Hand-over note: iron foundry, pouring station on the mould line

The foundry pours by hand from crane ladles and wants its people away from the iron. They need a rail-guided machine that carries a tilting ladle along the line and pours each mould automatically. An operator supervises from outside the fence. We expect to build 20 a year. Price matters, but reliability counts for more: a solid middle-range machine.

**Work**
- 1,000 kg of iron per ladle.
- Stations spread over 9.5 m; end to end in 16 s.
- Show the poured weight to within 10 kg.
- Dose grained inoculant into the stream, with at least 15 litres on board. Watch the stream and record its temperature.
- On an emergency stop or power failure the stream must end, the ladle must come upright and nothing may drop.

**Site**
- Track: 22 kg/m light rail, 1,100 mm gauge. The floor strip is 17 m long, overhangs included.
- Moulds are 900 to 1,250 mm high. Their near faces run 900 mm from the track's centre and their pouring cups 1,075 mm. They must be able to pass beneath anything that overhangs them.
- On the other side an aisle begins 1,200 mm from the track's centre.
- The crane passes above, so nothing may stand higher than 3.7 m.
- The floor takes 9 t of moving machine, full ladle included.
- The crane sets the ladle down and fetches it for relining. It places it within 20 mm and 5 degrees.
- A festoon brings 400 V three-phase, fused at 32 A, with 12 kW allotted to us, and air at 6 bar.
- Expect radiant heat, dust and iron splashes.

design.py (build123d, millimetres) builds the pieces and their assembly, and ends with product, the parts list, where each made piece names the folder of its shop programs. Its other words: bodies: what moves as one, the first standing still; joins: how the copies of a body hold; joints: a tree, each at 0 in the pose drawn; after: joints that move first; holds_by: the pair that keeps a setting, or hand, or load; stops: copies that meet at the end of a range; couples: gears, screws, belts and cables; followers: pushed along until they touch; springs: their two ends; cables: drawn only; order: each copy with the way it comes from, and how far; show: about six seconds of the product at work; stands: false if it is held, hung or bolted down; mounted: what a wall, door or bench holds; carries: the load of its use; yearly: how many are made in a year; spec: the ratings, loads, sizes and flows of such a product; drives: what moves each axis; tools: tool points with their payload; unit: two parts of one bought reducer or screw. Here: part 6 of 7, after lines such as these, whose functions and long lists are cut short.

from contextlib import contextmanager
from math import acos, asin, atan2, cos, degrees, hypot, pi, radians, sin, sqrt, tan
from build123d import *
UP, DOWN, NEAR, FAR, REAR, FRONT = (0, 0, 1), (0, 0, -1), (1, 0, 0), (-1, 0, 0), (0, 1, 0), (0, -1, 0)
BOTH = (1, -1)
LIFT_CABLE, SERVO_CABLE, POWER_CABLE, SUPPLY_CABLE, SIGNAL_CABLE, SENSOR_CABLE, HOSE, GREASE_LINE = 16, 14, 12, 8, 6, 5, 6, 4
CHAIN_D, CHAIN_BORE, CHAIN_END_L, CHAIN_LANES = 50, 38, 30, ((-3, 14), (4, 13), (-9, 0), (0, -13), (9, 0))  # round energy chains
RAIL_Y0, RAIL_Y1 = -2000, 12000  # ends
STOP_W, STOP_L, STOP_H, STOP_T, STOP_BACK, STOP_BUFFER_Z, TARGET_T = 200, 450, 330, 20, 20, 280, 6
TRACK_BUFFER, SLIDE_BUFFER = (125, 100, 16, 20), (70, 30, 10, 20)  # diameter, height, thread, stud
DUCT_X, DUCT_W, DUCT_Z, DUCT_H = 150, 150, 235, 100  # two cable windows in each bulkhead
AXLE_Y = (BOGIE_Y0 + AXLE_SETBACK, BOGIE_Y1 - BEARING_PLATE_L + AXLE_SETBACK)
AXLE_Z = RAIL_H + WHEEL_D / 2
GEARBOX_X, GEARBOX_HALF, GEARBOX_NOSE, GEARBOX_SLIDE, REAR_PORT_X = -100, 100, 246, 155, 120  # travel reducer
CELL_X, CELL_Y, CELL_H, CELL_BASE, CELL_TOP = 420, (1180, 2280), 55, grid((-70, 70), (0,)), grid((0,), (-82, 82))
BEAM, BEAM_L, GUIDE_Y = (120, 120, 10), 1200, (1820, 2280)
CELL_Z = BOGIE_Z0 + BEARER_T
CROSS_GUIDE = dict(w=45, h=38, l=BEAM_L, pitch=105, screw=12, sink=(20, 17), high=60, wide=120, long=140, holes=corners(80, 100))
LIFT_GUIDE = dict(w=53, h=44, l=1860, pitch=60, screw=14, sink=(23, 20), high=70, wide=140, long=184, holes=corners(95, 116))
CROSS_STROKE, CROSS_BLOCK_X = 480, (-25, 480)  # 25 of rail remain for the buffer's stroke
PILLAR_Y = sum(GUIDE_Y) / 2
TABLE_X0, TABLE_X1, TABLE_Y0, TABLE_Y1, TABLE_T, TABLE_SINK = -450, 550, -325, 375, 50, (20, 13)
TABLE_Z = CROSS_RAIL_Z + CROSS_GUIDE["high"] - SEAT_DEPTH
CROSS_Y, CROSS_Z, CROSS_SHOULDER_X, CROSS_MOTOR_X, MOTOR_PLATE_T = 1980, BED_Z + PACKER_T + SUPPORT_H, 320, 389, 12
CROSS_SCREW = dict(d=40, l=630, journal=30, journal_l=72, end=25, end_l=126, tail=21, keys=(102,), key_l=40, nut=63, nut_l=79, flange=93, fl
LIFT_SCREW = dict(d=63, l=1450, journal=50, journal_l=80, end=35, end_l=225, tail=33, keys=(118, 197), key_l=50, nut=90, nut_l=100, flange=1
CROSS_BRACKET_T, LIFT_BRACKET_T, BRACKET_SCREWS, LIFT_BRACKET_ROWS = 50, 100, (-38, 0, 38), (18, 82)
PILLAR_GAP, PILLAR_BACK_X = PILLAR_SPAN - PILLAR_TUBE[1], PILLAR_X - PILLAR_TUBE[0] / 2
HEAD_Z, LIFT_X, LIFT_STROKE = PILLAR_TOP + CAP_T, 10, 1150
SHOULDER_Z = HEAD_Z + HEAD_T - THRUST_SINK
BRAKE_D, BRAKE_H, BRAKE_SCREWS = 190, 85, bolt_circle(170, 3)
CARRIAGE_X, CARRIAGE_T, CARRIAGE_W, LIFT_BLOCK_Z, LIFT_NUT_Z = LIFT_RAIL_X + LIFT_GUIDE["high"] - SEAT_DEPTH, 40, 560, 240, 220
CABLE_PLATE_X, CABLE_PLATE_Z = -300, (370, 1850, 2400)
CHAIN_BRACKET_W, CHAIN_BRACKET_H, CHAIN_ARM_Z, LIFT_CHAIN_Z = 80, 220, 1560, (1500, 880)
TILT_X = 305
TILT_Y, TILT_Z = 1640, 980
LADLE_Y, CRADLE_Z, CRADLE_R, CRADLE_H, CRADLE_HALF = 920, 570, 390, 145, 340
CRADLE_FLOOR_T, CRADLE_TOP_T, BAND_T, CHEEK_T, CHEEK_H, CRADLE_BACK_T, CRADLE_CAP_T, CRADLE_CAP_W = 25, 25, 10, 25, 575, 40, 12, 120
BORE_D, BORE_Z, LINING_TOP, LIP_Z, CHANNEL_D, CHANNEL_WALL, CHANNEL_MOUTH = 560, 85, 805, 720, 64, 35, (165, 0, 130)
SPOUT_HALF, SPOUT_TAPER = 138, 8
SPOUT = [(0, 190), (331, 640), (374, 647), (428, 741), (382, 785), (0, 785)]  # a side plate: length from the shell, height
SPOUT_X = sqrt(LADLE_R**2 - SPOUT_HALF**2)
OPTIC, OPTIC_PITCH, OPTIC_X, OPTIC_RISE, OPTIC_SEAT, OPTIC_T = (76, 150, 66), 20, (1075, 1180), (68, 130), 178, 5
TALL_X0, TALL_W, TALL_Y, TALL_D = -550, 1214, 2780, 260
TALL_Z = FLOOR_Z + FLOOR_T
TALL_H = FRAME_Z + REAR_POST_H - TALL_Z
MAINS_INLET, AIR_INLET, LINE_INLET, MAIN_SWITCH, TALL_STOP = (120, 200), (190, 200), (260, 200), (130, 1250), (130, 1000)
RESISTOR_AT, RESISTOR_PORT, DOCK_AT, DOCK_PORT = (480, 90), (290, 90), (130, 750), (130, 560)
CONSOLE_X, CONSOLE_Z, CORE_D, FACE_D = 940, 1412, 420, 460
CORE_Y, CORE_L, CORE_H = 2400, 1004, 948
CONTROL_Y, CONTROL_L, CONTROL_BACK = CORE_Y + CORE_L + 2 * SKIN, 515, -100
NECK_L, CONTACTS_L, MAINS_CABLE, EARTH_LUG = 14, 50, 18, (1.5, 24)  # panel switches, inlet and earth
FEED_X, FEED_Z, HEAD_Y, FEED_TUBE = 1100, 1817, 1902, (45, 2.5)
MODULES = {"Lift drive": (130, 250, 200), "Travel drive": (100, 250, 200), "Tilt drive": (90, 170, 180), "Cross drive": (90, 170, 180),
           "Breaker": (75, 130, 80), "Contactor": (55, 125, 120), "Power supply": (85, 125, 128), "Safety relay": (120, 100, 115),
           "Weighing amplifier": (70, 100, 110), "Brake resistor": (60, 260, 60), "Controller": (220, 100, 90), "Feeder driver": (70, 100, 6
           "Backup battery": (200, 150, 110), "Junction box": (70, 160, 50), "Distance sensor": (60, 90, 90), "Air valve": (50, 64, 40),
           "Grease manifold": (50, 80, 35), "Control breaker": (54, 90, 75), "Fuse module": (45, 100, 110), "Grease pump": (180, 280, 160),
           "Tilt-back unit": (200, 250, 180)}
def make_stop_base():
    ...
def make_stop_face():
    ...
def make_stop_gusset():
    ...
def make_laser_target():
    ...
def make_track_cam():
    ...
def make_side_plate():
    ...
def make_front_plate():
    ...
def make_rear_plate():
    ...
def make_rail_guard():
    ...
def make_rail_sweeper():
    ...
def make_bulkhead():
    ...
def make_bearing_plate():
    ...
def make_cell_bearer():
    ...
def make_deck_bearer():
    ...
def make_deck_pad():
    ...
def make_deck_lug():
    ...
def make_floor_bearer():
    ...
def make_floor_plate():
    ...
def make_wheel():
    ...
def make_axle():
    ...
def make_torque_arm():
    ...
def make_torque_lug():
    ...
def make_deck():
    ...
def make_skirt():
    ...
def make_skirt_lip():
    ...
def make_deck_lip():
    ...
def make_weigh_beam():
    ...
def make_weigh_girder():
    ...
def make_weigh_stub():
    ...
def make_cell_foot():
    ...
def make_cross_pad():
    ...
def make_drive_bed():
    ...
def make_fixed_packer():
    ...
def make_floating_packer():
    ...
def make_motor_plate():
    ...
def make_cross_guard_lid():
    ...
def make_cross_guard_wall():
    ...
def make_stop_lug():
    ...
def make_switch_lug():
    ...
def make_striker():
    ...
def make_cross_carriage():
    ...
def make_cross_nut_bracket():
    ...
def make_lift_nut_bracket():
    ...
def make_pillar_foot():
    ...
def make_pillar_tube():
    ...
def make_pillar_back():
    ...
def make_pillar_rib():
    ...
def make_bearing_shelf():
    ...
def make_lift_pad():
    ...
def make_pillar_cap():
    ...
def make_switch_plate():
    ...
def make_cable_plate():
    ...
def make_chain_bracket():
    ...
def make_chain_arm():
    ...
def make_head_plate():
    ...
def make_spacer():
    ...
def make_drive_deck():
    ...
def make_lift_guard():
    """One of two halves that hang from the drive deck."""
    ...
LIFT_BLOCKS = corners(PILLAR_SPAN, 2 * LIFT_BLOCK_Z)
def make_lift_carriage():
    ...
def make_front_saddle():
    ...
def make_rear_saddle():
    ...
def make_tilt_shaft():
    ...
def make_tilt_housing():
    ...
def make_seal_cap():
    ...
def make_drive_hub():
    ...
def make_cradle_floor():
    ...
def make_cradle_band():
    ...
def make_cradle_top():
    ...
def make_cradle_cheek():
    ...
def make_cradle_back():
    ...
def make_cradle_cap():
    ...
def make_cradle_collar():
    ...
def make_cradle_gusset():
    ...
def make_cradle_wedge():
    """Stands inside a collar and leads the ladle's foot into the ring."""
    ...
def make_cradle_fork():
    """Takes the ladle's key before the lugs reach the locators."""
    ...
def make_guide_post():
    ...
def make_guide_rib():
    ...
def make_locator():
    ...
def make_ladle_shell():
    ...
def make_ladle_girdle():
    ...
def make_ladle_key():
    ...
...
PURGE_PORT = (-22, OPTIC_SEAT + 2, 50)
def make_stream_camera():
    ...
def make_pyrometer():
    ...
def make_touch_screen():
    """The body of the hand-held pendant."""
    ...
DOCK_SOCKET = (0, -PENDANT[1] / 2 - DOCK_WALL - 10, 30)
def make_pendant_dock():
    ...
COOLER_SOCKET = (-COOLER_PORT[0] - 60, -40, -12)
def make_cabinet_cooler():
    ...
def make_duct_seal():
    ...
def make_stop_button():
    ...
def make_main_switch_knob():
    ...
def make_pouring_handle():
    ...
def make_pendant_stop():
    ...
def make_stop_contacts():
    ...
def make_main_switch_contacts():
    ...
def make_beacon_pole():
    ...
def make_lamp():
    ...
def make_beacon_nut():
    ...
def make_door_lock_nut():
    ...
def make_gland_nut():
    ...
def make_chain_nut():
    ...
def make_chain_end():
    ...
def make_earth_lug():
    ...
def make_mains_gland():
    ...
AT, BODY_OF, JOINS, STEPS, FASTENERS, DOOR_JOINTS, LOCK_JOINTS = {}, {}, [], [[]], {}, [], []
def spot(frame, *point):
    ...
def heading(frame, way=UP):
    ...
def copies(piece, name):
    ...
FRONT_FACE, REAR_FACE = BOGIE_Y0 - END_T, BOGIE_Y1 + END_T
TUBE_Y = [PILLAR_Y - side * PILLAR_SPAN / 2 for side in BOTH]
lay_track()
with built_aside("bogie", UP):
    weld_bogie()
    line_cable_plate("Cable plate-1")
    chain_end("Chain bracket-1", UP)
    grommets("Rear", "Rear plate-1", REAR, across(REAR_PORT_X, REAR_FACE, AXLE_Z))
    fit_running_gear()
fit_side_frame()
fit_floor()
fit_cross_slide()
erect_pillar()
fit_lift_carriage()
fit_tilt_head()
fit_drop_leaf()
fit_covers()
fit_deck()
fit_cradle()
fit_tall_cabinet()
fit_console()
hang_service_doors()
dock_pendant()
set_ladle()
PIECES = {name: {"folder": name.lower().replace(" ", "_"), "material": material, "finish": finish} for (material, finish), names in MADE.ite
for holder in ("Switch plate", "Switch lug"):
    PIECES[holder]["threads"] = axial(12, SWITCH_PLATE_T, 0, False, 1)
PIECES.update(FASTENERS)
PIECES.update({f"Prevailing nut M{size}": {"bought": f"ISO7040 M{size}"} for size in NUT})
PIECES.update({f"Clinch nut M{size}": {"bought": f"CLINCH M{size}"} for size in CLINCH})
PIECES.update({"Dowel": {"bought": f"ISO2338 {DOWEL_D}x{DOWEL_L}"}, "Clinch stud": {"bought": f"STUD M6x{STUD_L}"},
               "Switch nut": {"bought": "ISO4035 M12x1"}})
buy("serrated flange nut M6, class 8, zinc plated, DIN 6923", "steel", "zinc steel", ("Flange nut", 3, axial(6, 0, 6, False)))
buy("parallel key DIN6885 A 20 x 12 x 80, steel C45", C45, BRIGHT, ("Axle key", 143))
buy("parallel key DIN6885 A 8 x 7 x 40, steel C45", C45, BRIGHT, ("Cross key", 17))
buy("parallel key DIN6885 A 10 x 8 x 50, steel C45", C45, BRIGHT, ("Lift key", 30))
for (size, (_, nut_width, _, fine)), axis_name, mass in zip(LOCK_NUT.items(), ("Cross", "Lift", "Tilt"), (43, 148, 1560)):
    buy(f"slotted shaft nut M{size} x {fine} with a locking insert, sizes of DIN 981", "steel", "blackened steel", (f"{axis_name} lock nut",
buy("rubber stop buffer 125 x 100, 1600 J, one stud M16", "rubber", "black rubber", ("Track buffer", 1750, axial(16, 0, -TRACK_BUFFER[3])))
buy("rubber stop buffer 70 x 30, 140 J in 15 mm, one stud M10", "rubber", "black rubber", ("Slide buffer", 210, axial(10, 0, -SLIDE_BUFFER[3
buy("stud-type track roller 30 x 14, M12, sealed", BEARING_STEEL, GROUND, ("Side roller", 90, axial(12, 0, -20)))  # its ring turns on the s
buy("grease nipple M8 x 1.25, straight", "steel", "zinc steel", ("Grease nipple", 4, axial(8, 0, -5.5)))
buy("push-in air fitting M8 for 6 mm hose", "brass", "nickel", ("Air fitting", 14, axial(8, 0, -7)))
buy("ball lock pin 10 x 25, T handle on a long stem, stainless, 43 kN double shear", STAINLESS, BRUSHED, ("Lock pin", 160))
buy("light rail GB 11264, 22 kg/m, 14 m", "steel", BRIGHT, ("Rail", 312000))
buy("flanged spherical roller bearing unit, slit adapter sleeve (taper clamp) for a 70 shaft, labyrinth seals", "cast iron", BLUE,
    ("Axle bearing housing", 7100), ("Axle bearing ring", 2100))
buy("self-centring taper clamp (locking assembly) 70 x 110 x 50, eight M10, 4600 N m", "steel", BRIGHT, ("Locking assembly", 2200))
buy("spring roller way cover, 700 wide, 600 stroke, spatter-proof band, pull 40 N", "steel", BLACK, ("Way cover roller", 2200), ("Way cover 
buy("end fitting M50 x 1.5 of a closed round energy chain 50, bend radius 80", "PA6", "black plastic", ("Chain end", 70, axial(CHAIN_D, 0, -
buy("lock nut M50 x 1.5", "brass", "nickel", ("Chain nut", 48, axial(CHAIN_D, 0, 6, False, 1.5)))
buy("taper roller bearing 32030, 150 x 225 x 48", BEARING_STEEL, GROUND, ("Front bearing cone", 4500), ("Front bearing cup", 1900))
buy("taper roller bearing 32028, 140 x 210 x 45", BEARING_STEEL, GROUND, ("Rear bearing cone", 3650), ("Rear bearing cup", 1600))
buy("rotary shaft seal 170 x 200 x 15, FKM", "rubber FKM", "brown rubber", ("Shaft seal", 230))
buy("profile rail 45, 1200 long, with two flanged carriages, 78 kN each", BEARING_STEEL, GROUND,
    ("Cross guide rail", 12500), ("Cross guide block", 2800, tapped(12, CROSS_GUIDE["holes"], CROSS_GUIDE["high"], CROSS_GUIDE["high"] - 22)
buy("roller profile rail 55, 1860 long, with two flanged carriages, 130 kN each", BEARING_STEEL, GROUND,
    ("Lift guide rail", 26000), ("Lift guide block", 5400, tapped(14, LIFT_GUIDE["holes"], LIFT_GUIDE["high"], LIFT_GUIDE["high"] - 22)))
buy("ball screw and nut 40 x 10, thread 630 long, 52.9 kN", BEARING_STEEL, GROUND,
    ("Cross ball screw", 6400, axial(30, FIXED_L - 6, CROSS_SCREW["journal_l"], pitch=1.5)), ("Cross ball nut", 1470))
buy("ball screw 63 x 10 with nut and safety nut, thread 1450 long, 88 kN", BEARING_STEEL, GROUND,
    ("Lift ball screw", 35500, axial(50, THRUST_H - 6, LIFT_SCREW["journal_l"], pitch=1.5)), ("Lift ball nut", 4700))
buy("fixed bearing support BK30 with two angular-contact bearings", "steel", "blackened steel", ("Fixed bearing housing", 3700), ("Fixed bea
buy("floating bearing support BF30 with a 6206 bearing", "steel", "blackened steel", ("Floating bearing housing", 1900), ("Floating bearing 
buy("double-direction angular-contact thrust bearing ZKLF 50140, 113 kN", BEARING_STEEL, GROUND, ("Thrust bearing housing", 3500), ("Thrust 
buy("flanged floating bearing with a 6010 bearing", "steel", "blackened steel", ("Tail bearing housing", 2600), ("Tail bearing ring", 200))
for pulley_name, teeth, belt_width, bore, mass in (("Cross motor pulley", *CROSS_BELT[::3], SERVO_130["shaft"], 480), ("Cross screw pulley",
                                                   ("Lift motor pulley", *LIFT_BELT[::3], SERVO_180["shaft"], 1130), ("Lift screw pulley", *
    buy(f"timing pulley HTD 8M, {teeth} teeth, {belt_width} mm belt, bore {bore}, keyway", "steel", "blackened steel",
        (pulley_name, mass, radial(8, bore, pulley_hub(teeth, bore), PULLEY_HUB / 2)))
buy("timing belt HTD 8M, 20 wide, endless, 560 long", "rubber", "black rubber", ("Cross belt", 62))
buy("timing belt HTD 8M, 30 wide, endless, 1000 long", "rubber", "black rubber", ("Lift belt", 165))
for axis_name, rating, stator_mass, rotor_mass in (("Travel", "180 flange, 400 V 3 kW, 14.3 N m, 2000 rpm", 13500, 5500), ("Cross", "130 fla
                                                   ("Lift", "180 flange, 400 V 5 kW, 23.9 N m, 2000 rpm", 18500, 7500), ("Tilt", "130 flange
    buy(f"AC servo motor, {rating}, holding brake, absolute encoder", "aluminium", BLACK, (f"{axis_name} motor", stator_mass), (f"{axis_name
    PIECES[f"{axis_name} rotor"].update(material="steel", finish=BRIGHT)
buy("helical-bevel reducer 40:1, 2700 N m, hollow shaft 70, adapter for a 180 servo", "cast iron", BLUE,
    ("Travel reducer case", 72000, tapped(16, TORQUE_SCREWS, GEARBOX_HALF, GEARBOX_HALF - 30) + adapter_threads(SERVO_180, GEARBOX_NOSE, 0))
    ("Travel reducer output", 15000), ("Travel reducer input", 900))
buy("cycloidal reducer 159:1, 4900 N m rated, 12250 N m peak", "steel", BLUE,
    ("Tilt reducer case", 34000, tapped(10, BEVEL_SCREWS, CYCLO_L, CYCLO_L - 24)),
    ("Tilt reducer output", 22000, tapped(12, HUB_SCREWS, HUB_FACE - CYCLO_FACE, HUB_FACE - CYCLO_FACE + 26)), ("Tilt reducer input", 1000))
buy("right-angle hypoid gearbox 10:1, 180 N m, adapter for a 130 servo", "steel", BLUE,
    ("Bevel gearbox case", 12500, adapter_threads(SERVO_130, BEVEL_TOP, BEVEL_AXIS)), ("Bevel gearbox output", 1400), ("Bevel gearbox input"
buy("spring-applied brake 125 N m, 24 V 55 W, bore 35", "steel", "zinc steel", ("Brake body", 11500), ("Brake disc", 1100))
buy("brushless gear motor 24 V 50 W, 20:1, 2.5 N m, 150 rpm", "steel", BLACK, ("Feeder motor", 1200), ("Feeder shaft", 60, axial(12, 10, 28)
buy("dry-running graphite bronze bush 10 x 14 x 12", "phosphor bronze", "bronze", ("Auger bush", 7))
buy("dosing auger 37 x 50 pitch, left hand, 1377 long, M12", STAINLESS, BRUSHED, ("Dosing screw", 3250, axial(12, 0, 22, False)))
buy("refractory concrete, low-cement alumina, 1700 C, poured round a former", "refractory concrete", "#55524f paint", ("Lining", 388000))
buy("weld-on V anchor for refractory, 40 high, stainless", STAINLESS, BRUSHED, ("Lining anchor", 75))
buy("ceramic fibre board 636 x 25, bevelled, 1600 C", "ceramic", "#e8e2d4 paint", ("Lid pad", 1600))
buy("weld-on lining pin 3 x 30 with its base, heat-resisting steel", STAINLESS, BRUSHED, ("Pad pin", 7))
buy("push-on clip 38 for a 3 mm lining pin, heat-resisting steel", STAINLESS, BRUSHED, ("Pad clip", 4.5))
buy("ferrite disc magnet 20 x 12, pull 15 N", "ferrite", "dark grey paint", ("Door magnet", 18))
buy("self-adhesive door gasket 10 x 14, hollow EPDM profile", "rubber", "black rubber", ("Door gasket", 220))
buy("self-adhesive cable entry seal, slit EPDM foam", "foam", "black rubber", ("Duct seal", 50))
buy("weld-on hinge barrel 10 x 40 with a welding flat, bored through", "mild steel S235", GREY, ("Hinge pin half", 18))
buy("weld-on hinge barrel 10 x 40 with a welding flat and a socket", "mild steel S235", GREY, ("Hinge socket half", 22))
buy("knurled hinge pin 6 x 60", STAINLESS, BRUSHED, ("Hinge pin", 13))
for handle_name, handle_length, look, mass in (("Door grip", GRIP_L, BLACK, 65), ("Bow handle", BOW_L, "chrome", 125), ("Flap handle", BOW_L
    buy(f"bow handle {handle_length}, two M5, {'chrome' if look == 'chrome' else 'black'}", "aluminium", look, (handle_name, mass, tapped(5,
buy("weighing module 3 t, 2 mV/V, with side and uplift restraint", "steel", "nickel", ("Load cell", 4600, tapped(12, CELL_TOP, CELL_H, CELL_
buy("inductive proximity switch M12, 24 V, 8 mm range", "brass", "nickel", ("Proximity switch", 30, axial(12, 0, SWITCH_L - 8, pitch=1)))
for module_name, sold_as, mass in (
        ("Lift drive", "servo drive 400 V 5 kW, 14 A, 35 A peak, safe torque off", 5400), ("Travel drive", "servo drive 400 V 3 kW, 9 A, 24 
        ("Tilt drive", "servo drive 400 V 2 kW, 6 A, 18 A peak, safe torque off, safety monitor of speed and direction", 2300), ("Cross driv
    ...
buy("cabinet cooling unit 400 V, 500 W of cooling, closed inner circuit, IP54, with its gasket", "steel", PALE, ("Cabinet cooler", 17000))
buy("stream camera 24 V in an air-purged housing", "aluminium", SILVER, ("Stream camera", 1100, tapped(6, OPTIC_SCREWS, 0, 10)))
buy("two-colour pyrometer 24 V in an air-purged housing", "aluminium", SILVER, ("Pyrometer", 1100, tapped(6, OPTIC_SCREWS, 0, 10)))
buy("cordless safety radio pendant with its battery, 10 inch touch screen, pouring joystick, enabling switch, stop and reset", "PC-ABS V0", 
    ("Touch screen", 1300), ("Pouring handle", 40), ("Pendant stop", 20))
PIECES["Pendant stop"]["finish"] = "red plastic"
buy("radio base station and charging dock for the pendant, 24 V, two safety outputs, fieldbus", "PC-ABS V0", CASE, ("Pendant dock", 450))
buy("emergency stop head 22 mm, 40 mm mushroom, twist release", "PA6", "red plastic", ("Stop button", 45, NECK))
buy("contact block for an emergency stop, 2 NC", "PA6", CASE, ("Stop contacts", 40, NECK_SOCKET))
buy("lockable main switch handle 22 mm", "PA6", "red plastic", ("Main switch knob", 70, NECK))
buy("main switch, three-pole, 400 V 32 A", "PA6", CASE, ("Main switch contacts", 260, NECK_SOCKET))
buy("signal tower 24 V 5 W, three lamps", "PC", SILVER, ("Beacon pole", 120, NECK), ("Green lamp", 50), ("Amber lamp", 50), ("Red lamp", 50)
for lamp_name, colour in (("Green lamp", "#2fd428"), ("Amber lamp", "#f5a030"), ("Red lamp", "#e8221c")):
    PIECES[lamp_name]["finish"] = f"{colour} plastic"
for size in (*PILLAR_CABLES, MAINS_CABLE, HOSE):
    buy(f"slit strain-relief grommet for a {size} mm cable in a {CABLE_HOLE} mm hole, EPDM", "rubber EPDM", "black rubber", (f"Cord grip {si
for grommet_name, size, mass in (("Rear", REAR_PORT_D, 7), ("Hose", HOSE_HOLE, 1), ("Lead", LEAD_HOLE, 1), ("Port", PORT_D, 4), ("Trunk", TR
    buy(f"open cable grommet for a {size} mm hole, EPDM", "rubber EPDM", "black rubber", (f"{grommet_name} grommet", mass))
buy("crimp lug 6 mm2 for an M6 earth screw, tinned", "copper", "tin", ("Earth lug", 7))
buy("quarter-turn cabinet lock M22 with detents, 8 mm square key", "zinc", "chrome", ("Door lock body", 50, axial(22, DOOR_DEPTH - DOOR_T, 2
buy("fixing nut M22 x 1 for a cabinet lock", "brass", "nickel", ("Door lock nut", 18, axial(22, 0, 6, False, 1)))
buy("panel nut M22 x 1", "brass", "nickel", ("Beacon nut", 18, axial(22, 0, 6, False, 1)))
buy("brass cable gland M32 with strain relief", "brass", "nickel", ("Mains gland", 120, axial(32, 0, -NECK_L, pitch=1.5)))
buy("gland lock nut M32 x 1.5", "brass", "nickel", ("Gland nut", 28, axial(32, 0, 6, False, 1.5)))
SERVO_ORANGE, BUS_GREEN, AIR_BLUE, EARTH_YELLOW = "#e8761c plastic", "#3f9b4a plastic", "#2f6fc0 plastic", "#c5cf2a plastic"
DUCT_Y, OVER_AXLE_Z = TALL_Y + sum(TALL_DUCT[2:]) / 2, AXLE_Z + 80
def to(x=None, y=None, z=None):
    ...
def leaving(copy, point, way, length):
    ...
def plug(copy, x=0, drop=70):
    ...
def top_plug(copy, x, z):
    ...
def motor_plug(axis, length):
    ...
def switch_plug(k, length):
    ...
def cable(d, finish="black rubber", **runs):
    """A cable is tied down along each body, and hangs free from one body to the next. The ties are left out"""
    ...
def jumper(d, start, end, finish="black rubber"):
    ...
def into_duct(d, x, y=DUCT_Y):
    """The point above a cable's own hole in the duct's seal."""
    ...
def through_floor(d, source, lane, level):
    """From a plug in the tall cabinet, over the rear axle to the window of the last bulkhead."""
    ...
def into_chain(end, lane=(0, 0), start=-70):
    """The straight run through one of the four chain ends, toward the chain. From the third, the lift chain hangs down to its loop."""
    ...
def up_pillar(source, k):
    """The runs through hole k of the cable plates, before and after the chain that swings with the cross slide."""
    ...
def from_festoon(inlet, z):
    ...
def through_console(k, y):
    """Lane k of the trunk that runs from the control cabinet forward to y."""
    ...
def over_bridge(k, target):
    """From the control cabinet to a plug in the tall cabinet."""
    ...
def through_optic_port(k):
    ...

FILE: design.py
def wire_supply():
    line, load = [leaving("Main switch contacts-1", (side * 17, 0, -CONTACTS_L), DOWN, 85) for side in BOTH]
    cable(MAINS_CABLE, bogie=[*from_festoon(MAINS_INLET, TALL_Z + TALL_H - 420), *line[::-1]])
    jumper(SIGNAL_CABLE, leaving("Mains gland-1", (0, 0, 32), DOWN, 140), leaving("Earth lug-1", (0, EARTH_LUG[1], 4), REAR, 70), EARTH_YELLOW)
    jumper(POWER_CABLE, load, plug("Breaker-1", 20, 90))
    jumper(POWER_CABLE, plug("Breaker-1"), plug("Contactor-1", 12))
    jumper(POWER_CABLE, plug("Contactor-1", -12), plug("Contactor-2", 12))
    jumper(POWER_CABLE, plug("Breaker-1", -20, 140), plug("Control breaker-1", -12, 160))
    jumper(SUPPLY_CABLE, plug("Control breaker-1", 12, 62), plug("Power supply-1", -25, 45))
    jumper(SUPPLY_CABLE, plug("Power supply-1", 25, 45), plug("Fuse module-1", -14, 57))
    jumper(SUPPLY_CABLE, plug("Fuse module-1", 14), plug("Safety relay-1", -52))
    for k in (1, 2):
        jumper(SENSOR_CABLE, plug("Safety relay-1", 58 - 5 * k, 125 - 12 * k), plug(f"Contactor-{k}", 0, 110 - 12 * k))
    jumper(SIGNAL_CABLE, leaving("Stop contacts-1", (0, 0, -CONTACTS_L), DOWN, 100), plug("Safety relay-1", 6, 220))
    jumper(MAINS_CABLE, from_festoon(LINE_INLET, 1620), plug("Safety relay-1", 36, 165))
    dock = [*leaving("Pendant dock-1", DOCK_SOCKET, FRONT, DOCK_AT[1] + DOCK_SOCKET[1] - DOCK_PORT[1]), to(x=TALL_X0 + 60), to(y=TALL_Y + 230), to(z=1580)]
    cable(SUPPLY_CABLE, bogie=[*dock, *plug("Safety relay-1", 22, 205)[::-1]])
    cable(SUPPLY_CABLE, bogie=[*leaving("Cabinet cooler-1", COOLER_SOCKET, DOWN, 50), to(z=1680), *plug("Control breaker-1", 2, 110)[::-1]])
    drives = [f"{axis} drive-1" for axis in ("Lift", "Travel", "Cross", "Tilt")]
    jumper(POWER_CABLE, plug("Contactor-2", -12, 90), top_plug(drives[1], 0, 1520))
    for d, x, z, linked in ((POWER_CABLE, 13, 1520, drives), (POWER_CABLE, 26, 1500, drives), (SUPPLY_CABLE, 37, 1480, drives[:3])):  # mains, DC link, stop
        for one, other in zip(linked, linked[1:]):
            jumper(d, top_plug(one, -x, z), top_plug(other, x, z))
    for x, fed in ((0, drives[2]), (-42, drives[3])):
        jumper(SUPPLY_CABLE, plug("Safety relay-1", x, 90), top_plug(fed, 0, 1550))
    jumper(SENSOR_CABLE, plug("Safety relay-1", 14, 235), top_plug(drives[0], 30, 1550), BUS_GREEN)
    jumper(SENSOR_CABLE, plug("Safety relay-1", -33, 210), top_plug("Tilt-back unit-1", 60, 1570))
    jumper(SUPPLY_CABLE, plug("Control breaker-1", 20, 120), top_plug("Tilt-back unit-1", 20, 1520))
    jumper(SERVO_CABLE, plug(drives[3], 0, 110), plug("Tilt-back unit-1", 60, 110), SERVO_ORANGE)
    for one, other in zip(drives, drives[1:]):
        jumper(SENSOR_CABLE, plug(one, -37, 40), plug(other, 24, 40), BUS_GREEN)
    for finish, x, lane, socket in ((BUS_GREEN, -37, 280, 12), ("black rubber", -43, 290, 24)):
        end = plug("Weighing amplifier-1", socket, 65 - socket)[::-1]
        cable(SENSOR_CABLE, finish, bogie=[*plug(drives[3], x, 65 - socket), to(x=lane), to(z=end[0][2]), *end])
    resistor = plug("Brake resistor-1", 0, RESISTOR_AT[0] - RESISTOR_PORT[0] + terminal("Brake resistor")[1])
    cable(SUPPLY_CABLE, bogie=[*resistor, to(z=2120), to(y=TALL_Y + 170, z=2020), to(z=1680), *top_plug(drives[0], 45, 1590)[::-1]])


def wire_bogie():
    for d, finish, x, lane, end in ((SERVO_CABLE, SERVO_ORANGE, 0, -4, motor_plug("Travel", 121)),
                                    (SENSOR_CABLE, "black rubber", -26, 8, [to(y=REAR_FACE + 40), to(z=190), *plug("Distance sensor-1", 0, 42)[::-1]])):
        cable(d, finish, bogie=[*plug("Travel drive-1", x, 160), into_duct(d, REAR_PORT_X + lane, DUCT_Y + 24), to(z=AXLE_Z), *end])
    socket = motor_plug("Cross", 85)
    cable(SERVO_CABLE, SERVO_ORANGE, bogie=[*through_floor(SERVO_CABLE, plug("Cross drive-1", -26, 160), DUCT_X + 58, socket[0][2]), to(y=CELL_Y[1] + 50), *socket])
    for k in (1, 2):
        tail, source = switch_plug(2 + k, 26), plug("Cross drive-1", 26 + 6 * k, 160)
        cable(SENSOR_CABLE, bogie=[*through_floor(SENSOR_CABLE, source, DUCT_X + 52 - 10 * k, DUCT_Z), to(y=tail[0][1]), to(z=tail[0][2]), *tail])
    front, rear = [[*plug("Safety relay-1", x, 130), to(x=80 - x, y=TALL_Y + 110), to(z=TALL_Z + 400)] for x in (-18, -25)]
    runs = ([*through_floor(SENSOR_CABLE, front, DUCT_X + 11, DUCT_Z - 44), to(y=AXLE_Y[0] - 120)], [*rear, into_duct(SENSOR_CABLE, DUCT_X + 80), to(z=OVER_AXLE_Z)])
    for k, run in enumerate(runs, 1):
        cable(SENSOR_CABLE, bogie=[*run, *switch_plug(k, 40)])
    box = plug("Junction box-1", 24, 87)
    cable(SIGNAL_CABLE, bogie=[*through_floor(SIGNAL_CABLE, plug("Weighing amplifier-1"), box[1][0], box[1][2]), *box[::-1]])
    low = [[to(x=x, z=CELL_Z + SENSOR_CABLE), to(y=CELL_Y[1] - 30)] for x in (150, 135)]  # the front cells' cables pass under the drop leaf
    for k, (x, detour) in enumerate(((0, low[0]), (12, []), (-12, low[1]), (-24, [to(x=-300), to(y=CELL_Y[1]), to(x=120)])), 1):
        cable(SENSOR_CABLE, bogie=[*leaving(f"Load cell-{k}", (0, 52, CELL_H / 2), REAR, 70), *detour, *plug("Junction box-1", x, 67 + 1.25 * x)[::-1]])


def wire_column():
    for first, bodies in ((1, ("bogie", "column")), (3, ("column", "carriage"))):
        cable(CHAIN_D, "black plastic", **dict(zip(bodies, (into_chain(first, start=CHAIN_END_L), into_chain(first + 1, start=CHAIN_END_L)[::-1]))))
    for k in (0, 1):
        (below, above), tail = up_pillar(plug("Lift drive-1", 56 - 8 * k, 160), k), switch_plug(5 + k, 220)
        cable(SENSOR_CABLE, bogie=below, column=[*above, to(z=CABLE_PLATE_Z[1] + 60 + 20 * k), to(x=tail[0][0]), to(y=tail[0][1]), *tail])
    over_head = to(z=SHOULDER_Z)
    below, above = up_pillar(plug("Lift drive-1", 0, 160), 2)
    cable(LIFT_CABLE, SERVO_ORANGE, bogie=below, column=[*above, over_head, *motor_plug("Lift", 265)])
    below, above = up_pillar(plug("Lift drive-1", -26, 160), 3)
    cable(SUPPLY_CABLE, bogie=below, column=[*above, over_head, *leaving("Brake body-1", (0, BRAKE_D / 2 + 15, 60), REAR, 250)[::-1]])
    (below, above), socket, down = up_pillar(plug("Tilt-back unit-1", 0, 380), 4), motor_plug("Tilt", 130), into_chain(3)
    cable(SERVO_CABLE, SERVO_ORANGE, bogie=below, column=[above[0], to(z=CABLE_PLATE_Z[1] + 110), to(*down[0][:2]), down[1]],
          carriage=[*into_chain(4)[::-1], *socket])


def wire_console():
    cable(SUPPLY_CABLE, bogie=[*plug("Backup battery-1", -60), to(y=CONTROL_Y + 50), *over_bridge(0, plug("Fuse module-1", 0, 100))])
    cable(SENSOR_CABLE, BUS_GREEN, bogie=[*plug("Controller-1", -90, 75), *over_bridge(1, plug("Weighing amplifier-1", -24, 50))])
    cable(SIGNAL_CABLE, bogie=[*leaving("Stop contacts-2", (0, 0, -CONTACTS_L), DOWN, 200), *over_bridge(2, plug("Safety relay-1", -5, 190))])
    cable(SENSOR_CABLE, bogie=[*plug("Feeder driver-1", 0, 81), *over_bridge(-1, plug("Safety relay-1", -10, 175))])
    cable(SUPPLY_CABLE, bogie=[*plug("Backup battery-1", 40), to(x=CONSOLE_X + 100), to(z=CONSOLE_Z + 400), *plug("Controller-1", 70, 90)[::-1]])
    jumper(SUPPLY_CABLE, plug("Controller-1", 90), plug("Feeder driver-1", -15))
    cable(SIGNAL_CABLE, bogie=[*plug("Feeder driver-1", 15, 100), *through_console(6, CONTROL_Y - 34), *leaving("Feeder motor-1", (0, 0, -FEED_MOTOR_L), DOWN, 31)[::-1]])
    beacon = leaving("Beacon pole-1", (0, 0, -NECK_L), DOWN, 120)
    cable(SIGNAL_CABLE, bogie=[*plug("Controller-1", -50), *through_console(5, CORE_Y + 140), to(x=CONSOLE_X + 130, z=CONSOLE_Z + CORE_H + 80), *beacon[::-1]])
    ends = [leaving(f"{head}-1", (0, OPTIC_SEAT + 2, OPTIC[2] / 2), REAR, 45) for head in ("Stream camera", "Pyrometer")] + [plug("Air valve-1", 12, 48)]
    for k, (lane, way, end) in enumerate(zip((3, 4, 7), (0, 3, 1), ends)):
        port = through_optic_port(way)
        cable(SIGNAL_CABLE, bogie=[*plug("Controller-1", 20 * k - 30, 90), *through_console(lane, CORE_Y + 170 + 15 * k), to(z=port[0][2]), *port, *end[::-1]])


def lay_hoses():
    port = through_optic_port(2)
    cable(HOSE, AIR_BLUE, bogie=[*from_festoon(AIR_INLET, PORT_Z + 8), to(y=PORT_Y + 30), to(x=0, y=PORT_Y), to(x=CONSOLE_X + 105), to(z=port[0][2]), *port, *plug("Air valve-1", -12, 75)[::-1]])
    valve, fitting = leaving("Air valve-1", (0, MODULES["Air valve"][1] / 2, 25), REAR, 68), leaving("Air fitting-1", (0, 0, 18), UP, 18)
    cable(HOSE, bogie=[*valve, to(y=HEAD_Y + 110), *fitting[::-1]])
    for side, head in zip(BOTH, ("Pyrometer-1", "Stream camera-1")):
        outlet = leaving("Air valve-1", (side * MODULES["Air valve"][0] / 2, 0, 25), (side, 0, 0), 30)
        jumper(HOSE, outlet, leaving(head, PURGE_PORT, REAR, 30), AIR_BLUE)


def lay_grease_lines():
    inlets = [leaving(f"Grease manifold-{k}", (side * MODULES["Grease manifold"][0] / 2, 0, 20), (side, 0, 0), 40)[::-1] for k, side in enumerate(BOTH, 1)]
    down, up = [into_chain(end, (0, 13)) for end in (3, 4)]
    cable(HOSE, column=[*plug("Grease pump-1", -40, 40), to(x=PILLAR_BACK_X - 40, y=TUBE_Y[1]), to(z=CHAIN_ARM_Z + 40), to(y=down[0][1]), to(x=down[0][0]), down[1]],
          carriage=[*up[::-1], to(x=up[0][0] + 65), to(z=inlets[0][0][2]), *inlets[0]])
    cable(HOSE, column=[*plug("Grease pump-1", 40, 40), *inlets[1]])
    nut_x, nut_y = (CROSS_STROKE + CROSS_BRACKET_T + CROSS_SCREW["flange_t"]) / 2, CROSS_Y - CROSS_SCREW["flange"] / 2
    far, near = [x - CROSS_GUIDE["long"] / 2 for x in CROSS_BLOCK_X]
    ends = [[to(y=y), to(x=far)] for y in GUIDE_Y] + [[to(y=y + side * 72), to(x=near - 40), to(y=y), to(x=near)] for side, y in zip(BOTH, GUIDE_Y)]
    for k, end in enumerate([*ends, [to(y=nut_y - 25), to(x=nut_x), to(z=CROSS_Z), to(y=nut_y)]]):  # round the table's edge to the cross blocks and nut
        start = plug("Grease manifold-2", 7 * k - 14, 40 + 6 * k)
        cable(GREASE_LINE, column=[*start, to(x=start[0][0] - 6 * k, y=PILLAR_Y + TABLE_Y0 - 9), to(z=TABLE_Z - 7), *end])
    cable(GREASE_LINE, carriage=[*plug("Grease manifold-1", 18, 35), *leaving("Grease nipple-1", (0, 0, 10), UP, 246)[::-1]])
    behind, under = CARRIAGE_X - GREASE_LINE, TILT_Z - LIFT_GUIDE["long"] / 2
    ends = [[to(z=under + z - 30), to(y=PILLAR_Y + y), to(z=under + z)] for y, z in LIFT_BLOCKS]
    nut = [to(z=TILT_Z + LIFT_NUT_Z - LIFT_SCREW["flange_t"] / 2), to(x=LIFT_X + LIFT_SCREW["nut"] / 2 + 3)]
    # The lines to the nut and the rear blocks cross above the tail bearing, and so rise away from it
    ends[2:] = [[to(z=TILT_Z + 160 - 10 * k), to(y=PILLAR_Y + y), *end] for k, (y, end) in enumerate(((0, nut), (110, ends[3]), (100, ends[2])))]
    for k, end in enumerate(ends):  # to the four guide blocks and the ball nut
        cable(GREASE_LINE, carriage=[*plug("Grease manifold-1", 7 * k - 17, 55), to(x=behind), *end])


wire_supply()
wire_bogie()
wire_column()
wire_console()
lay_hoses()
lay_grease_lines()

# Axes

def slide(name, on, moves, point, axis, limits, **more):
    return {"name": name, "type": "slide", "on": on, "moves": moves, "at": point, "axis": axis, "range": limits, **more}


def spindle(name, on, frame, axis=None):
    """A body that turns all round, about the z axis of its frame."""
    return {"name": name, "type": "hinge", "on": on, "moves": name, "at": spot(frame), "axis": axis or heading(frame)}


TRAVEL_RANGE = [RAIL_Y0 - STOP_BACK + TRACK_BUFFER[1] - FRONT_FACE, RAIL_Y1 + STOP_BACK - TRACK_BUFFER[1] - REAR_FACE]
LIP = (SPOUT_X + SPOUT[3][0] * cos(radians(SPOUT_TAPER)) - 30, CRADLE_Z + CRADLE_FLOOR_T + LIP_Z - TILT_Z)  # from the tilt axis
CUP = (980, 1450)  # where the lip is held over the pouring cup


def pouring(tilt):
    """Cross and lift follow the tilt, so that the lip stands still until the ladle is empty, at 55 degrees; beyond that it is only slagged off."""
    c, s = cos(radians(tilt)), sin(radians(tilt))
    return {"tilt": tilt, "cross": round(CUP[0] - TILT_X - LIP[0] * c - LIP[1] * s), "lift": round(CUP[1] - TILT_Z + LIP[0] * s - LIP[1] * c)}


if __name__ == "__main__":
    assembly = Compound(children=[
        *copies(make_rail(), "Rail"),  # Rail
        *copies(make_stop_base(), "Stop base"),  # Stop base
        *copies(make_stop_face(), "Stop face"),  # Stop face
        *copies(make_stop_gusset(), "Stop gusset"),  # Stop gusset
        *copies(make_track_cam(), "Track cam"),  # Track cam
        *copies(make_laser_target(), "Laser target"),  # Laser target
        *copies(make_track_buffer(), "Track buffer"),  # Track buffer
        *copies(make_side_plate(), "Side plate"),  # Side plate
        *copies(make_bulkhead(), "Bulkhead"),  # Bulkhead
        *copies(make_front_plate(), "Front plate"),  # Front plate
        *copies(make_rear_plate(), "Rear plate"),  # Rear plate
        *copies(make_bearing_plate(), "Bearing plate"),  # Bearing plate
        *copies(make_cell_bearer(), "Cell bearer"),  # Cell bearer
        *copies(make_torque_lug(), "Torque lug"),  # Torque lug
        *copies(make_cable_plate(), "Cable plate"),  # Cable plate
        *copies(make_chain_bracket(), "Chain bracket"),  # Chain bracket
        *copies(make_switch_lug(), "Switch lug"),  # Switch lug
        *copies(make_deck_lug(), "Deck lug"),  # Deck lug
        *copies(make_floor_bearer(), "Floor bearer"),  # Floor bearer
        *copies(make_cord_grip(5), "Cord grip 5"),  # Cord grip 5
        *copies(make_cord_grip(16), "Cord grip 16"),  # Cord grip 16
        *copies(make_cord_grip(8), "Cord grip 8"),  # Cord grip 8
        *copies(make_cord_grip(14), "Cord grip 14"),  # Cord grip 14
        *copies(make_chain_end(), "Chain end"),  # Chain end
        *copies(make_chain_nut(), "Chain nut"),  # Chain nut
        *copies(make_rear_grommet(), "Rear grommet"),  # Rear grommet
        *copies(make_axle_bearing_housing(), "Axle bearing housing"),  # Axle bearing housing
        *copies(make_axle_bearing_ring(), "Axle bearing ring"),  # Axle bearing ring
        *copies(make_cap_screw(16, 70), "Cap screw M16x70"),  # Cap screw M16x70
        *copies(make_prevailing_nut(16), "Prevailing nut M16"),  # Prevailing nut M16
        *copies(make_wheel(), "Wheel"),  # Wheel
        *copies(make_axle(), "Axle"),  # Axle
        *copies(make_locking_assembly(), "Locking assembly"),  # Locking assembly
        *copies(make_travel_reducer_case(), "Travel reducer case"),  # Travel reducer case
        *copies(make_travel_reducer_output(), "Travel reducer output"),  # Travel reducer output
        *copies(make_travel_reducer_input(), "Travel reducer input"),  # Travel reducer input
        *copies(make_torque_arm(), "Torque arm"),  # Torque arm
        *copies(make_cap_screw(16, 40), "Cap screw M16x40"),  # Cap screw M16x40
        *copies(make_axle_key(), "Axle key"),  # Axle key
        *copies(make_hexagon_bolt(16, 40), "Hexagon bolt M16x40"),  # Hexagon bolt M16x40
        *copies(make_travel_motor(), "Travel motor"),  # Travel motor
        *copies(make_travel_rotor(), "Travel rotor"),  # Travel rotor
        *copies(make_cap_screw(12, 30), "Cap screw M12x30"),  # Cap screw M12x30
        *copies(make_rail_guard(), "Rail guard"),  # Rail guard
        *copies(make_side_roller(), "Side roller"),  # Side roller
        *copies(make_cap_screw(10, 40), "Cap screw M10x40"),  # Cap screw M10x40
        *copies(make_rail_sweeper(), "Rail sweeper"),  # Rail sweeper
        *copies(make_cap_screw(10, 25), "Cap screw M10x25"),  # Cap screw M10x25
        *copies(make_proximity_switch(), "Proximity switch"),  # Proximity switch
        *copies(make_switch_nut(), "Switch nut"),  # Switch nut
        *copies(make_module("Distance sensor"), "Distance sensor"),  # Distance sensor
        *copies(make_cap_screw(5, 10), "Cap screw M5x10"),  # Cap screw M5x10
        *copies(make_frame_spacer(), "Frame spacer"),  # Frame spacer
        *copies(make_side_frame(), "Side frame"),  # Side frame
        *copies(make_rear_post(), "Rear post"),  # Rear post
        *copies(make_knee_arm(), "Knee arm"),  # Knee arm
        *copies(make_knee_brace(), "Knee brace"),  # Knee brace

        *copies(make_knee_end(), "Knee end"),  # Knee end
        *copies(make_camera_bracket(), "Camera bracket"),  # Camera bracket
        *copies(make_pyrometer_bracket(), "Pyrometer bracket"),  # Pyrometer bracket
        *copies(make_stream_camera(), "Stream camera"),  # Stream camera
        *copies(make_button_screw(6, 12), "Button screw M6x12"),  # Button screw M6x12
        *copies(make_pyrometer(), "Pyrometer"),  # Pyrometer
        *copies(make_cap_screw(16, 75), "Cap screw M16x75"),  # Cap screw M16x75
        *copies(make_axle_hatch(), "Axle hatch"),  # Axle hatch
        *copies(make_cap_screw(6, 25), "Cap screw M6x25"),  # Cap screw M6x25
        *copies(make_floor_plate(), "Floor plate"),  # Floor plate
        *copies(make_tow_mast(), "Tow mast"),  # Tow mast
        *copies(make_tow_arm(), "Tow arm"),  # Tow arm
        *copies(make_cord_grip(18), "Cord grip 18"),  # Cord grip 18
        *copies(make_cord_grip(6), "Cord grip 6"),  # Cord grip 6
        *copies(make_button_screw(8, 20), "Button screw M8x20"),  # Button screw M8x20
        *copies(make_load_cell(), "Load cell"),  # Load cell
        *copies(make_cap_screw(12, 35), "Cap screw M12x35"),  # Cap screw M12x35
        *copies(make_module("Junction box"), "Junction box"),  # Junction box
        *copies(make_weigh_beam(), "Weigh beam"),  # Weigh beam
        *copies(make_weigh_girder(), "Weigh girder"),  # Weigh girder
        *copies(make_weigh_stub(), "Weigh stub"),  # Weigh stub
        *copies(make_drive_bed(), "Drive bed"),  # Drive bed
        *copies(make_motor_plate(), "Motor plate"),  # Motor plate
        *copies(make_cell_foot(), "Cell foot"),  # Cell foot
        *copies(make_cross_pad(), "Cross pad"),  # Cross pad
        *copies(make_stop_lug(), "Stop lug"),  # Stop lug
        *copies(make_cross_guide_rail(), "Cross guide rail"),  # Cross guide rail
        *copies(make_cross_guide_block(), "Cross guide block"),  # Cross guide block
        *copies(make_fixed_packer(), "Fixed packer"),  # Fixed packer
        *copies(make_floating_packer(), "Floating packer"),  # Floating packer
        *copies(make_cross_ball_screw(), "Cross ball screw"),  # Cross ball screw
        *copies(make_cross_ball_nut(), "Cross ball nut"),  # Cross ball nut
        *copies(make_cross_nut_bracket(), "Cross nut bracket"),  # Cross nut bracket
        *copies(make_cap_screw(8, 30), "Cap screw M8x30"),  # Cap screw M8x30
        *copies(make_fixed_bearing_housing(), "Fixed bearing housing"),  # Fixed bearing housing
        *copies(make_fixed_bearing_ring(), "Fixed bearing ring"),  # Fixed bearing ring
        *copies(make_cross_lock_nut(), "Cross lock nut"),  # Cross lock nut
        *copies(make_floating_bearing_housing(), "Floating bearing housing"),  # Floating bearing housing
        *copies(make_floating_bearing_ring(), "Floating bearing ring"),  # Floating bearing ring
        *copies(make_cross_key(), "Cross key"),  # Cross key
        *copies(make_cross_screw_pulley(), "Cross screw pulley"),  # Cross screw pulley
        *copies(make_set_screw(8, 10), "Set screw M8x10"),  # Set screw M8x10
        *copies(make_cap_screw(12, 100), "Cap screw M12x100"),  # Cap screw M12x100
        *copies(make_cross_motor(), "Cross motor"),  # Cross motor
        *copies(make_cross_rotor(), "Cross rotor"),  # Cross rotor
        *copies(make_cross_motor_pulley(), "Cross motor pulley"),  # Cross motor pulley
        *copies(make_cap_screw(8, 40), "Cap screw M8x40"),  # Cap screw M8x40
        *copies(make_prevailing_nut(8), "Prevailing nut M8"),  # Prevailing nut M8
        *copies(make_cross_belt(), "Cross belt"),  # Cross belt
        *copies(make_slide_buffer(), "Slide buffer"),  # Slide buffer
        *copies(make_cap_screw(12, 25), "Cap screw M12x25"),  # Cap screw M12x25
        *copies(make_cross_guard_lid(), "Cross guard lid"),  # Cross guard lid
        *copies(make_cross_guard_wall(), "Cross guard wall"),  # Cross guard wall
        *copies(make_button_screw(5, 10), "Button screw M5x10"),  # Button screw M5x10
        *copies(make_cross_carriage(), "Cross carriage"),  # Cross carriage
        *copies(make_striker(), "Striker"),  # Striker
        *copies(make_cap_screw(12, 50), "Cap screw M12x50"),  # Cap screw M12x50
        *copies(make_cap_screw(12, 55), "Cap screw M12x55"),  # Cap screw M12x55
        *copies(make_way_cover_roller(), "Way cover roller"),  # Way cover roller
        *copies(make_way_cover_band(), "Way cover band"),  # Way cover band
        *copies(make_way_cover_bar(), "Way cover bar"),  # Way cover bar
        *copies(make_pillar_foot(), "Pillar foot"),  # Pillar foot
        *copies(make_pillar_tube(), "Pillar tube"),  # Pillar tube
        *copies(make_pillar_back(), "Pillar back"),  # Pillar back
        *copies(make_pillar_rib(), "Pillar rib"),  # Pillar rib
        *copies(make_bearing_shelf(), "Bearing shelf"),  # Bearing shelf
        *copies(make_switch_plate(), "Switch plate"),  # Switch plate
        *copies(make_chain_arm(), "Chain arm"),  # Chain arm
        *copies(make_lift_pad(), "Lift pad"),  # Lift pad
        *copies(make_pillar_cap(), "Pillar cap"),  # Pillar cap
        *copies(make_lift_guide_rail(), "Lift guide rail"),  # Lift guide rail
        *copies(make_cap_screw(14, 45), "Cap screw M14x45"),  # Cap screw M14x45
        *copies(make_lift_guide_block(), "Lift guide block"),  # Lift guide block
        *copies(make_tail_bearing_housing(), "Tail bearing housing"),  # Tail bearing housing
        *copies(make_tail_bearing_ring(), "Tail bearing ring"),  # Tail bearing ring
        *copies(make_cap_screw(10, 50), "Cap screw M10x50"),  # Cap screw M10x50
        *copies(make_lift_ball_screw(), "Lift ball screw"),  # Lift ball screw
        *copies(make_lift_ball_nut(), "Lift ball nut"),  # Lift ball nut
        *copies(make_lift_nut_bracket(), "Lift nut bracket"),  # Lift nut bracket
        *copies(make_head_plate(), "Head plate"),  # Head plate
        *copies(make_dowel(), "Dowel"),  # Dowel
        *copies(make_cap_screw(16, 60), "Cap screw M16x60"),  # Cap screw M16x60
        *copies(make_thrust_bearing_housing(), "Thrust bearing housing"),  # Thrust bearing housing
        *copies(make_thrust_bearing_ring(), "Thrust bearing ring"),  # Thrust bearing ring
        *copies(make_cap_screw(10, 80), "Cap screw M10x80"),  # Cap screw M10x80
        *copies(make_lift_lock_nut(), "Lift lock nut"),  # Lift lock nut
        *copies(make_lift_key(), "Lift key"),  # Lift key
        *copies(make_lift_screw_pulley(), "Lift screw pulley"),  # Lift screw pulley
        *copies(make_lift_belt(), "Lift belt"),  # Lift belt
        *copies(make_spacer(), "Spacer"),  # Spacer
        *copies(make_drive_deck(), "Drive deck"),  # Drive deck
        *copies(make_cap_screw(12, 200), "Cap screw M12x200"),  # Cap screw M12x200
        *copies(make_lift_motor(), "Lift motor"),  # Lift motor
        *copies(make_lift_rotor(), "Lift rotor"),  # Lift rotor
        *copies(make_lift_motor_pulley(), "Lift motor pulley"),  # Lift motor pulley
        *copies(make_hexagon_bolt(12, 45), "Hexagon bolt M12x45"),  # Hexagon bolt M12x45
        *copies(make_prevailing_nut(12), "Prevailing nut M12"),  # Prevailing nut M12
        *copies(make_brake_body(), "Brake body"),  # Brake body
        *copies(make_brake_disc(), "Brake disc"),  # Brake disc
        *copies(make_cap_screw(8, 100), "Cap screw M8x100"),  # Cap screw M8x100
        *copies(make_lift_guard(), "Lift guard"),  # Lift guard
        *copies(make_button_screw(6, 10), "Button screw M6x10"),  # Button screw M6x10
        *copies(make_hexagon_bolt(24, 80), "Hexagon bolt M24x80"),  # Hexagon bolt M24x80
        *copies(make_lift_carriage(), "Lift carriage"),  # Lift carriage
        *copies(make_front_saddle(), "Front saddle"),  # Front saddle
        *copies(make_rear_saddle(), "Rear saddle"),  # Rear saddle
        *copies(make_module("Grease manifold"), "Grease manifold"),  # Grease manifold
        *copies(make_cap_screw(14, 55), "Cap screw M14x55"),  # Cap screw M14x55
        *copies(make_cap_screw(16, 55), "Cap screw M16x55"),  # Cap screw M16x55
        *copies(make_tilt_shaft(), "Tilt shaft"),  # Tilt shaft
        *copies(make_lower_leaf(), "Lower leaf"),  # Lower leaf
        *copies(make_seal_cap(), "Seal cap"),  # Seal cap
        *copies(make_shaft_seal(), "Shaft seal"),  # Shaft seal
        *copies(make_front_bearing_cone(), "Front bearing cone"),  # Front bearing cone
        *copies(make_tilt_housing(), "Tilt housing"),  # Tilt housing
        *copies(make_front_bearing_cup(), "Front bearing cup"),  # Front bearing cup
        *copies(make_rear_bearing_cup(), "Rear bearing cup"),  # Rear bearing cup
        *copies(make_rear_bearing_cone(), "Rear bearing cone"),  # Rear bearing cone
        *copies(make_tilt_lock_nut(), "Tilt lock nut"),  # Tilt lock nut
        *copies(make_button_screw(8, 30), "Button screw M8x30"),  # Button screw M8x30
        *copies(make_cap_screw(12, 60), "Cap screw M12x60"),  # Cap screw M12x60
        *copies(make_grease_nipple(), "Grease nipple"),  # Grease nipple
        *copies(make_tilt_reducer_case(), "Tilt reducer case"),  # Tilt reducer case
        *copies(make_tilt_reducer_output(), "Tilt reducer output"),  # Tilt reducer output
        *copies(make_tilt_reducer_input(), "Tilt reducer input"),  # Tilt reducer input
        *copies(make_drive_hub(), "Drive hub"),  # Drive hub
        *copies(make_cap_screw(12, 45), "Cap screw M12x45"),  # Cap screw M12x45
        *copies(make_bevel_gearbox_case(), "Bevel gearbox case"),  # Bevel gearbox case
        *copies(make_bevel_gearbox_output(), "Bevel gearbox output"),  # Bevel gearbox output
        *copies(make_bevel_gearbox_input(), "Bevel gearbox input"),  # Bevel gearbox input
        *copies(make_cap_screw(10, 35), "Cap screw M10x35"),  # Cap screw M10x35
        *copies(make_tilt_motor(), "Tilt motor"),  # Tilt motor
        *copies(make_tilt_rotor(), "Tilt rotor"),  # Tilt rotor
        *copies(make_drop_leaf(), "Drop leaf"),  # Drop leaf
        *copies(make_drop_catch(), "Drop catch"),  # Drop catch
        *copies(make_drop_runner(), "Drop runner"),  # Drop runner
        *copies(make_drop_keeper(), "Drop keeper"),  # Drop keeper
        *copies(make_button_screw(6, 25), "Button screw M6x25"),  # Button screw M6x25
        *copies(make_cage_plate(), "Cage plate"),  # Cage plate
        *copies(make_upright(), "Upright"),  # Upright
        *copies(make_module("Grease pump"), "Grease pump"),  # Grease pump
        *copies(make_front_cover(), "Front cover"),  # Front cover
        *copies(make_front_cheek(), "Front cheek"),  # Front cheek
        *copies(make_cover_eye(), "Cover eye"),  # Cover eye
        *copies(make_stud_strip(), "Stud strip"),  # Stud strip
        *copies(make_clinch_stud(), "Clinch stud"),  # Clinch stud
        *copies(make_clinch_nut(6), "Clinch nut M6"),  # Clinch nut M6
        *copies(make_leaf_runner(), "Leaf runner"),  # Leaf runner
        *copies(make_upper_leaf(), "Upper leaf"),  # Upper leaf
        *copies(make_leaf_catch(), "Leaf catch"),  # Leaf catch
        *copies(make_leaf_keeper(), "Leaf keeper"),  # Leaf keeper
        *copies(make_flange_nut(), "Flange nut"),  # Flange nut
        *copies(make_side_cover(), "Side cover"),  # Side cover
        *copies(make_side_return(), "Side return"),  # Side return
        *copies(make_service_cover(), "Service cover"),  # Service cover
        *copies(make_rear_cover(), "Rear cover"),  # Rear cover
        *copies(make_bulge_cheek(), "Bulge cheek"),  # Bulge cheek
        *copies(make_slot_filler(), "Slot filler"),  # Slot filler
        *copies(make_deck(), "Deck"),  # Deck
        *copies(make_deck_bearer(), "Deck bearer"),  # Deck bearer
        *copies(make_deck_pad(), "Deck pad"),  # Deck pad
        *copies(make_skirt(), "Skirt"),  # Skirt
        *copies(make_skirt_lip(), "Skirt lip"),  # Skirt lip
        *copies(make_deck_lip(), "Deck lip"),  # Deck lip
        *copies(make_cradle_floor(), "Cradle floor"),  # Cradle floor
        *copies(make_cradle_cheek(), "Cradle cheek"),  # Cradle cheek
        *copies(make_cradle_back(), "Cradle back"),  # Cradle back
        *copies(make_cradle_band(), "Cradle band"),  # Cradle band
        *copies(make_cradle_top(), "Cradle top"),  # Cradle top
        *copies(make_cradle_cap(), "Cradle cap"),  # Cradle cap
        *copies(make_cradle_collar(), "Cradle collar"),  # Cradle collar
        *copies(make_cradle_gusset(), "Cradle gusset"),  # Cradle gusset
        *copies(make_cradle_wedge(), "Cradle wedge"),  # Cradle wedge
        *copies(make_cradle_fork(), "Cradle fork"),  # Cradle fork
        *copies(make_guide_post(), "Guide post"),  # Guide post
        *copies(make_guide_rib(), "Guide rib"),  # Guide rib
        *copies(make_locator(), "Locator"),  # Locator
        *copies(make_cap_screw(20, 75), "Cap screw M20x75"),  # Cap screw M20x75
        *copies(make_tall_base(), "Tall base"),  # Tall base
        *copies(make_tall_roof(), "Tall roof"),  # Tall roof
        *copies(make_clinch_nut(5), "Clinch nut M5"),  # Clinch nut M5
        *copies(make_tall_wall(), "Tall wall"),  # Tall wall
        *copies(make_drive_rack(), "Drive rack"),  # Drive rack
        *copies(make_tall_frame(), "Tall frame"),  # Tall frame
        *copies(make_module("Lift drive"), "Lift drive"),  # Lift drive
        *copies(make_module("Travel drive"), "Travel drive"),  # Travel drive
        *copies(make_module("Cross drive"), "Cross drive"),  # Cross drive
        *copies(make_module("Tilt drive"), "Tilt drive"),  # Tilt drive
        *copies(make_module("Tilt-back unit"), "Tilt-back unit"),  # Tilt-back unit
        *copies(make_module("Breaker"), "Breaker"),  # Breaker
        *copies(make_module("Contactor"), "Contactor"),  # Contactor
        *copies(make_module("Safety relay"), "Safety relay"),  # Safety relay
        *copies(make_module("Fuse module"), "Fuse module"),  # Fuse module
        *copies(make_module("Power supply"), "Power supply"),  # Power supply
        *copies(make_module("Control breaker"), "Control breaker"),  # Control breaker
        *copies(make_module("Weighing amplifier"), "Weighing amplifier"),  # Weighing amplifier
        *copies(make_earth_lug(), "Earth lug"),  # Earth lug
        *copies(make_main_switch_knob(), "Main switch knob"),  # Main switch knob
        *copies(make_main_switch_contacts(), "Main switch contacts"),  # Main switch contacts
        *copies(make_stop_button(), "Stop button"),  # Stop button
        *copies(make_stop_contacts(), "Stop contacts"),  # Stop contacts
        *copies(make_hose_grommet(), "Hose grommet"),  # Hose grommet
        *copies(make_lead_grommet(), "Lead grommet"),  # Lead grommet
        *copies(make_mains_gland(), "Mains gland"),  # Mains gland
        *copies(make_gland_nut(), "Gland nut"),  # Gland nut
        *copies(make_module("Brake resistor"), "Brake resistor"),  # Brake resistor
        *copies(make_cabinet_cooler(), "Cabinet cooler"),  # Cabinet cooler
        *copies(make_cap_screw(6, 12), "Cap screw M6x12"),  # Cap screw M6x12
        *copies(make_pendant_dock(), "Pendant dock"),  # Pendant dock
        *copies(make_duct_seal(), "Duct seal"),  # Duct seal
        *copies(make_cap_screw(10, 12), "Cap screw M10x12"),  # Cap screw M10x12
        *copies(make_port_grommet(), "Port grommet"),  # Port grommet
        *copies(make_door_magnet(), "Door magnet"),  # Door magnet
        *copies(make_hinge_pin_half(), "Hinge pin half"),  # Hinge pin half
        *copies(make_tall_door(), "Tall door"),  # Tall door
        *copies(make_door_grip(), "Door grip"),  # Door grip
        *copies(make_door_lock_body(), "Door lock body"),  # Door lock body
        *copies(make_door_lock_cam(), "Door lock cam"),  # Door lock cam
        *copies(make_door_lock_nut(), "Door lock nut"),  # Door lock nut
        *copies(make_hinge_socket_half(), "Hinge socket half"),  # Hinge socket half
        *copies(make_door_gasket(), "Door gasket"),  # Door gasket
        *copies(make_hinge_pin(), "Hinge pin"),  # Hinge pin
        *copies(make_platform_top(), "Platform top"),  # Platform top
        *copies(make_platform_fascia(), "Platform fascia"),  # Platform fascia
        *copies(make_platform_web(), "Platform web"),  # Platform web
        *copies(make_platform_rib(), "Platform rib"),  # Platform rib
        *copies(make_platform_front(), "Platform front"),  # Platform front
        *copies(make_platform_apron(), "Platform apron"),  # Platform apron
        *copies(make_core_shell(), "Core shell"),  # Core shell
        *copies(make_core_back(), "Core back"),  # Core back
        *copies(make_core_front(), "Core front"),  # Core front
        *copies(make_core_rear(), "Core rear"),  # Core rear
        *copies(make_gland_plate(), "Gland plate"),  # Gland plate
        *copies(make_bridge(), "Bridge"),  # Bridge
        *copies(make_bridge_end(), "Bridge end"),  # Bridge end
        *copies(make_hood_sill(), "Hood sill"),  # Hood sill
        *copies(make_hood(), "Hood"),  # Hood
        *copies(make_hood_end(), "Hood end"),  # Hood end
        *copies(make_hood_panel(), "Hood panel"),  # Hood panel
        *copies(make_nose_back(), "Nose back"),  # Nose back
        *copies(make_nose_end(), "Nose end"),  # Nose end
        *copies(make_nose_cheek(), "Nose cheek"),  # Nose cheek
        *copies(make_nose_frame(), "Nose frame"),  # Nose frame
        *copies(make_niche(), "Niche"),  # Niche
        *copies(make_bay_front(), "Bay front"),  # Bay front
        *copies(make_bay_cheek(), "Bay cheek"),  # Bay cheek
        *copies(make_ledge(), "Ledge"),  # Ledge
        *copies(make_control_wall(), "Control wall"),  # Control wall
        *copies(make_control_shell(), "Control shell"),  # Control shell
        *copies(make_control_back(), "Control back"),  # Control back
        *copies(make_control_rack(), "Control rack"),  # Control rack
        *copies(make_control_end(), "Control end"),  # Control end
        *copies(make_trunk_grommet(), "Trunk grommet"),  # Trunk grommet
        *copies(make_module("Controller"), "Controller"),  # Controller
        *copies(make_module("Feeder driver"), "Feeder driver"),  # Feeder driver
        *copies(make_module("Backup battery"), "Backup battery"),  # Backup battery
        *copies(make_module("Air valve"), "Air valve"),  # Air valve
        *copies(make_beacon_pole(), "Beacon pole"),  # Beacon pole
        *copies(make_lamp(), "Green lamp"),  # Green lamp
        *copies(make_lamp(), "Amber lamp"),  # Amber lamp
        *copies(make_lamp(), "Red lamp"),  # Red lamp
        *copies(make_beacon_nut(), "Beacon nut"),  # Beacon nut
        *copies(make_stand_foot(), "Stand foot"),  # Stand foot
        *copies(make_stand_tube(), "Stand tube"),  # Stand tube
        *copies(make_feed_block(), "Feed block"),  # Feed block
        *copies(make_hopper_wall(), "Hopper wall"),  # Hopper wall
        *copies(make_feeder_motor(), "Feeder motor"),  # Feeder motor
        *copies(make_feeder_shaft(), "Feeder shaft"),  # Feeder shaft
        *copies(make_cap_screw(5, 40), "Cap screw M5x40"),  # Cap screw M5x40
        *copies(make_dosing_screw(), "Dosing screw"),  # Dosing screw
        *copies(make_feed_head(), "Feed head"),  # Feed head
        *copies(make_auger_bush(), "Auger bush"),  # Auger bush
        *copies(make_feed_tube(), "Feed tube"),  # Feed tube
        *copies(make_air_fitting(), "Air fitting"),  # Air fitting
        *copies(make_set_screw(8, 16), "Set screw M8x16"),  # Set screw M8x16
        *copies(make_dosing_pipe(), "Dosing pipe"),  # Dosing pipe
        *copies(make_nozzle(), "Nozzle"),  # Nozzle
        *copies(make_cap_screw(16, 45), "Cap screw M16x45"),  # Cap screw M16x45
        *copies(make_cap_screw(8, 12), "Cap screw M8x12"),  # Cap screw M8x12
        *copies(make_upper_door(), "Upper door"),  # Upper door
        *copies(make_bow_handle(), "Bow handle"),  # Bow handle
        *copies(make_front_door(), "Front door"),  # Front door
        *copies(make_bay_door(), "Bay door"),  # Bay door
        *copies(make_control_door(), "Control door"),  # Control door
        *copies(make_hood_flap(), "Hood flap"),  # Hood flap
        *copies(make_bow_handle(), "Flap handle"),  # Flap handle
        *copies(make_hopper_lid(), "Hopper lid"),  # Hopper lid
        *copies(make_touch_screen(), "Touch screen"),  # Touch screen
        *copies(make_pouring_handle(), "Pouring handle"),  # Pouring handle
        *copies(make_pendant_stop(), "Pendant stop"),  # Pendant stop
        *copies(make_ladle_shell(), "Ladle shell"),  # Ladle shell
        *copies(make_ladle_floor(), "Ladle floor"),  # Ladle floor
        *copies(make_spout_floor(), "Spout floor"),  # Spout floor
        *copies(make_spout_cheek(), "Spout cheek"),  # Spout cheek
        *copies(make_ladle_lug(), "Ladle lug"),  # Ladle lug
        *copies(make_ladle_key(), "Ladle key"),  # Ladle key
        *copies(make_lining_anchor(), "Lining anchor"),  # Lining anchor
        *copies(make_ladle_girdle(), "Ladle girdle"),  # Ladle girdle
        *copies(make_ladle_peg(), "Ladle peg"),  # Ladle peg
        *copies(make_lid(), "Lid"),  # Lid
        *copies(make_lid_stop(), "Lid stop"),  # Lid stop
        *copies(make_lid_lug(), "Lid lug"),  # Lid lug
        *copies(make_lid_bar(), "Lid bar"),  # Lid bar
        *copies(make_lid_bar_cap(), "Lid bar cap"),  # Lid bar cap
        *copies(make_lid_arm(), "Lid arm"),  # Lid arm
        *copies(make_pivot_bar(), "Pivot bar"),  # Pivot bar
        *copies(make_lid_handle(), "Lid handle"),  # Lid handle
        *copies(make_pad_pin(), "Pad pin"),  # Pad pin
        *copies(make_lid_pad(), "Lid pad"),  # Lid pad
        *copies(make_pad_clip(), "Pad clip"),  # Pad clip
        *copies(make_pivot_lug(), "Pivot lug"),  # Pivot lug
        *copies(make_lid_rest(), "Lid rest"),  # Lid rest
        *copies(make_lining(), "Lining"),  # Lining
        *copies(make_lock_pin(), "Lock pin"),  # Lock pin
    ])

product = {
    "name": "Rail-guided tilting-ladle pouring machine",
    "yearly": 20,
    "pieces": PIECES,
    "bodies": {body: [copy for copy in AT if BODY_OF[copy] == body] for body in BODY_OF.values()},
    "joins": JOINS,
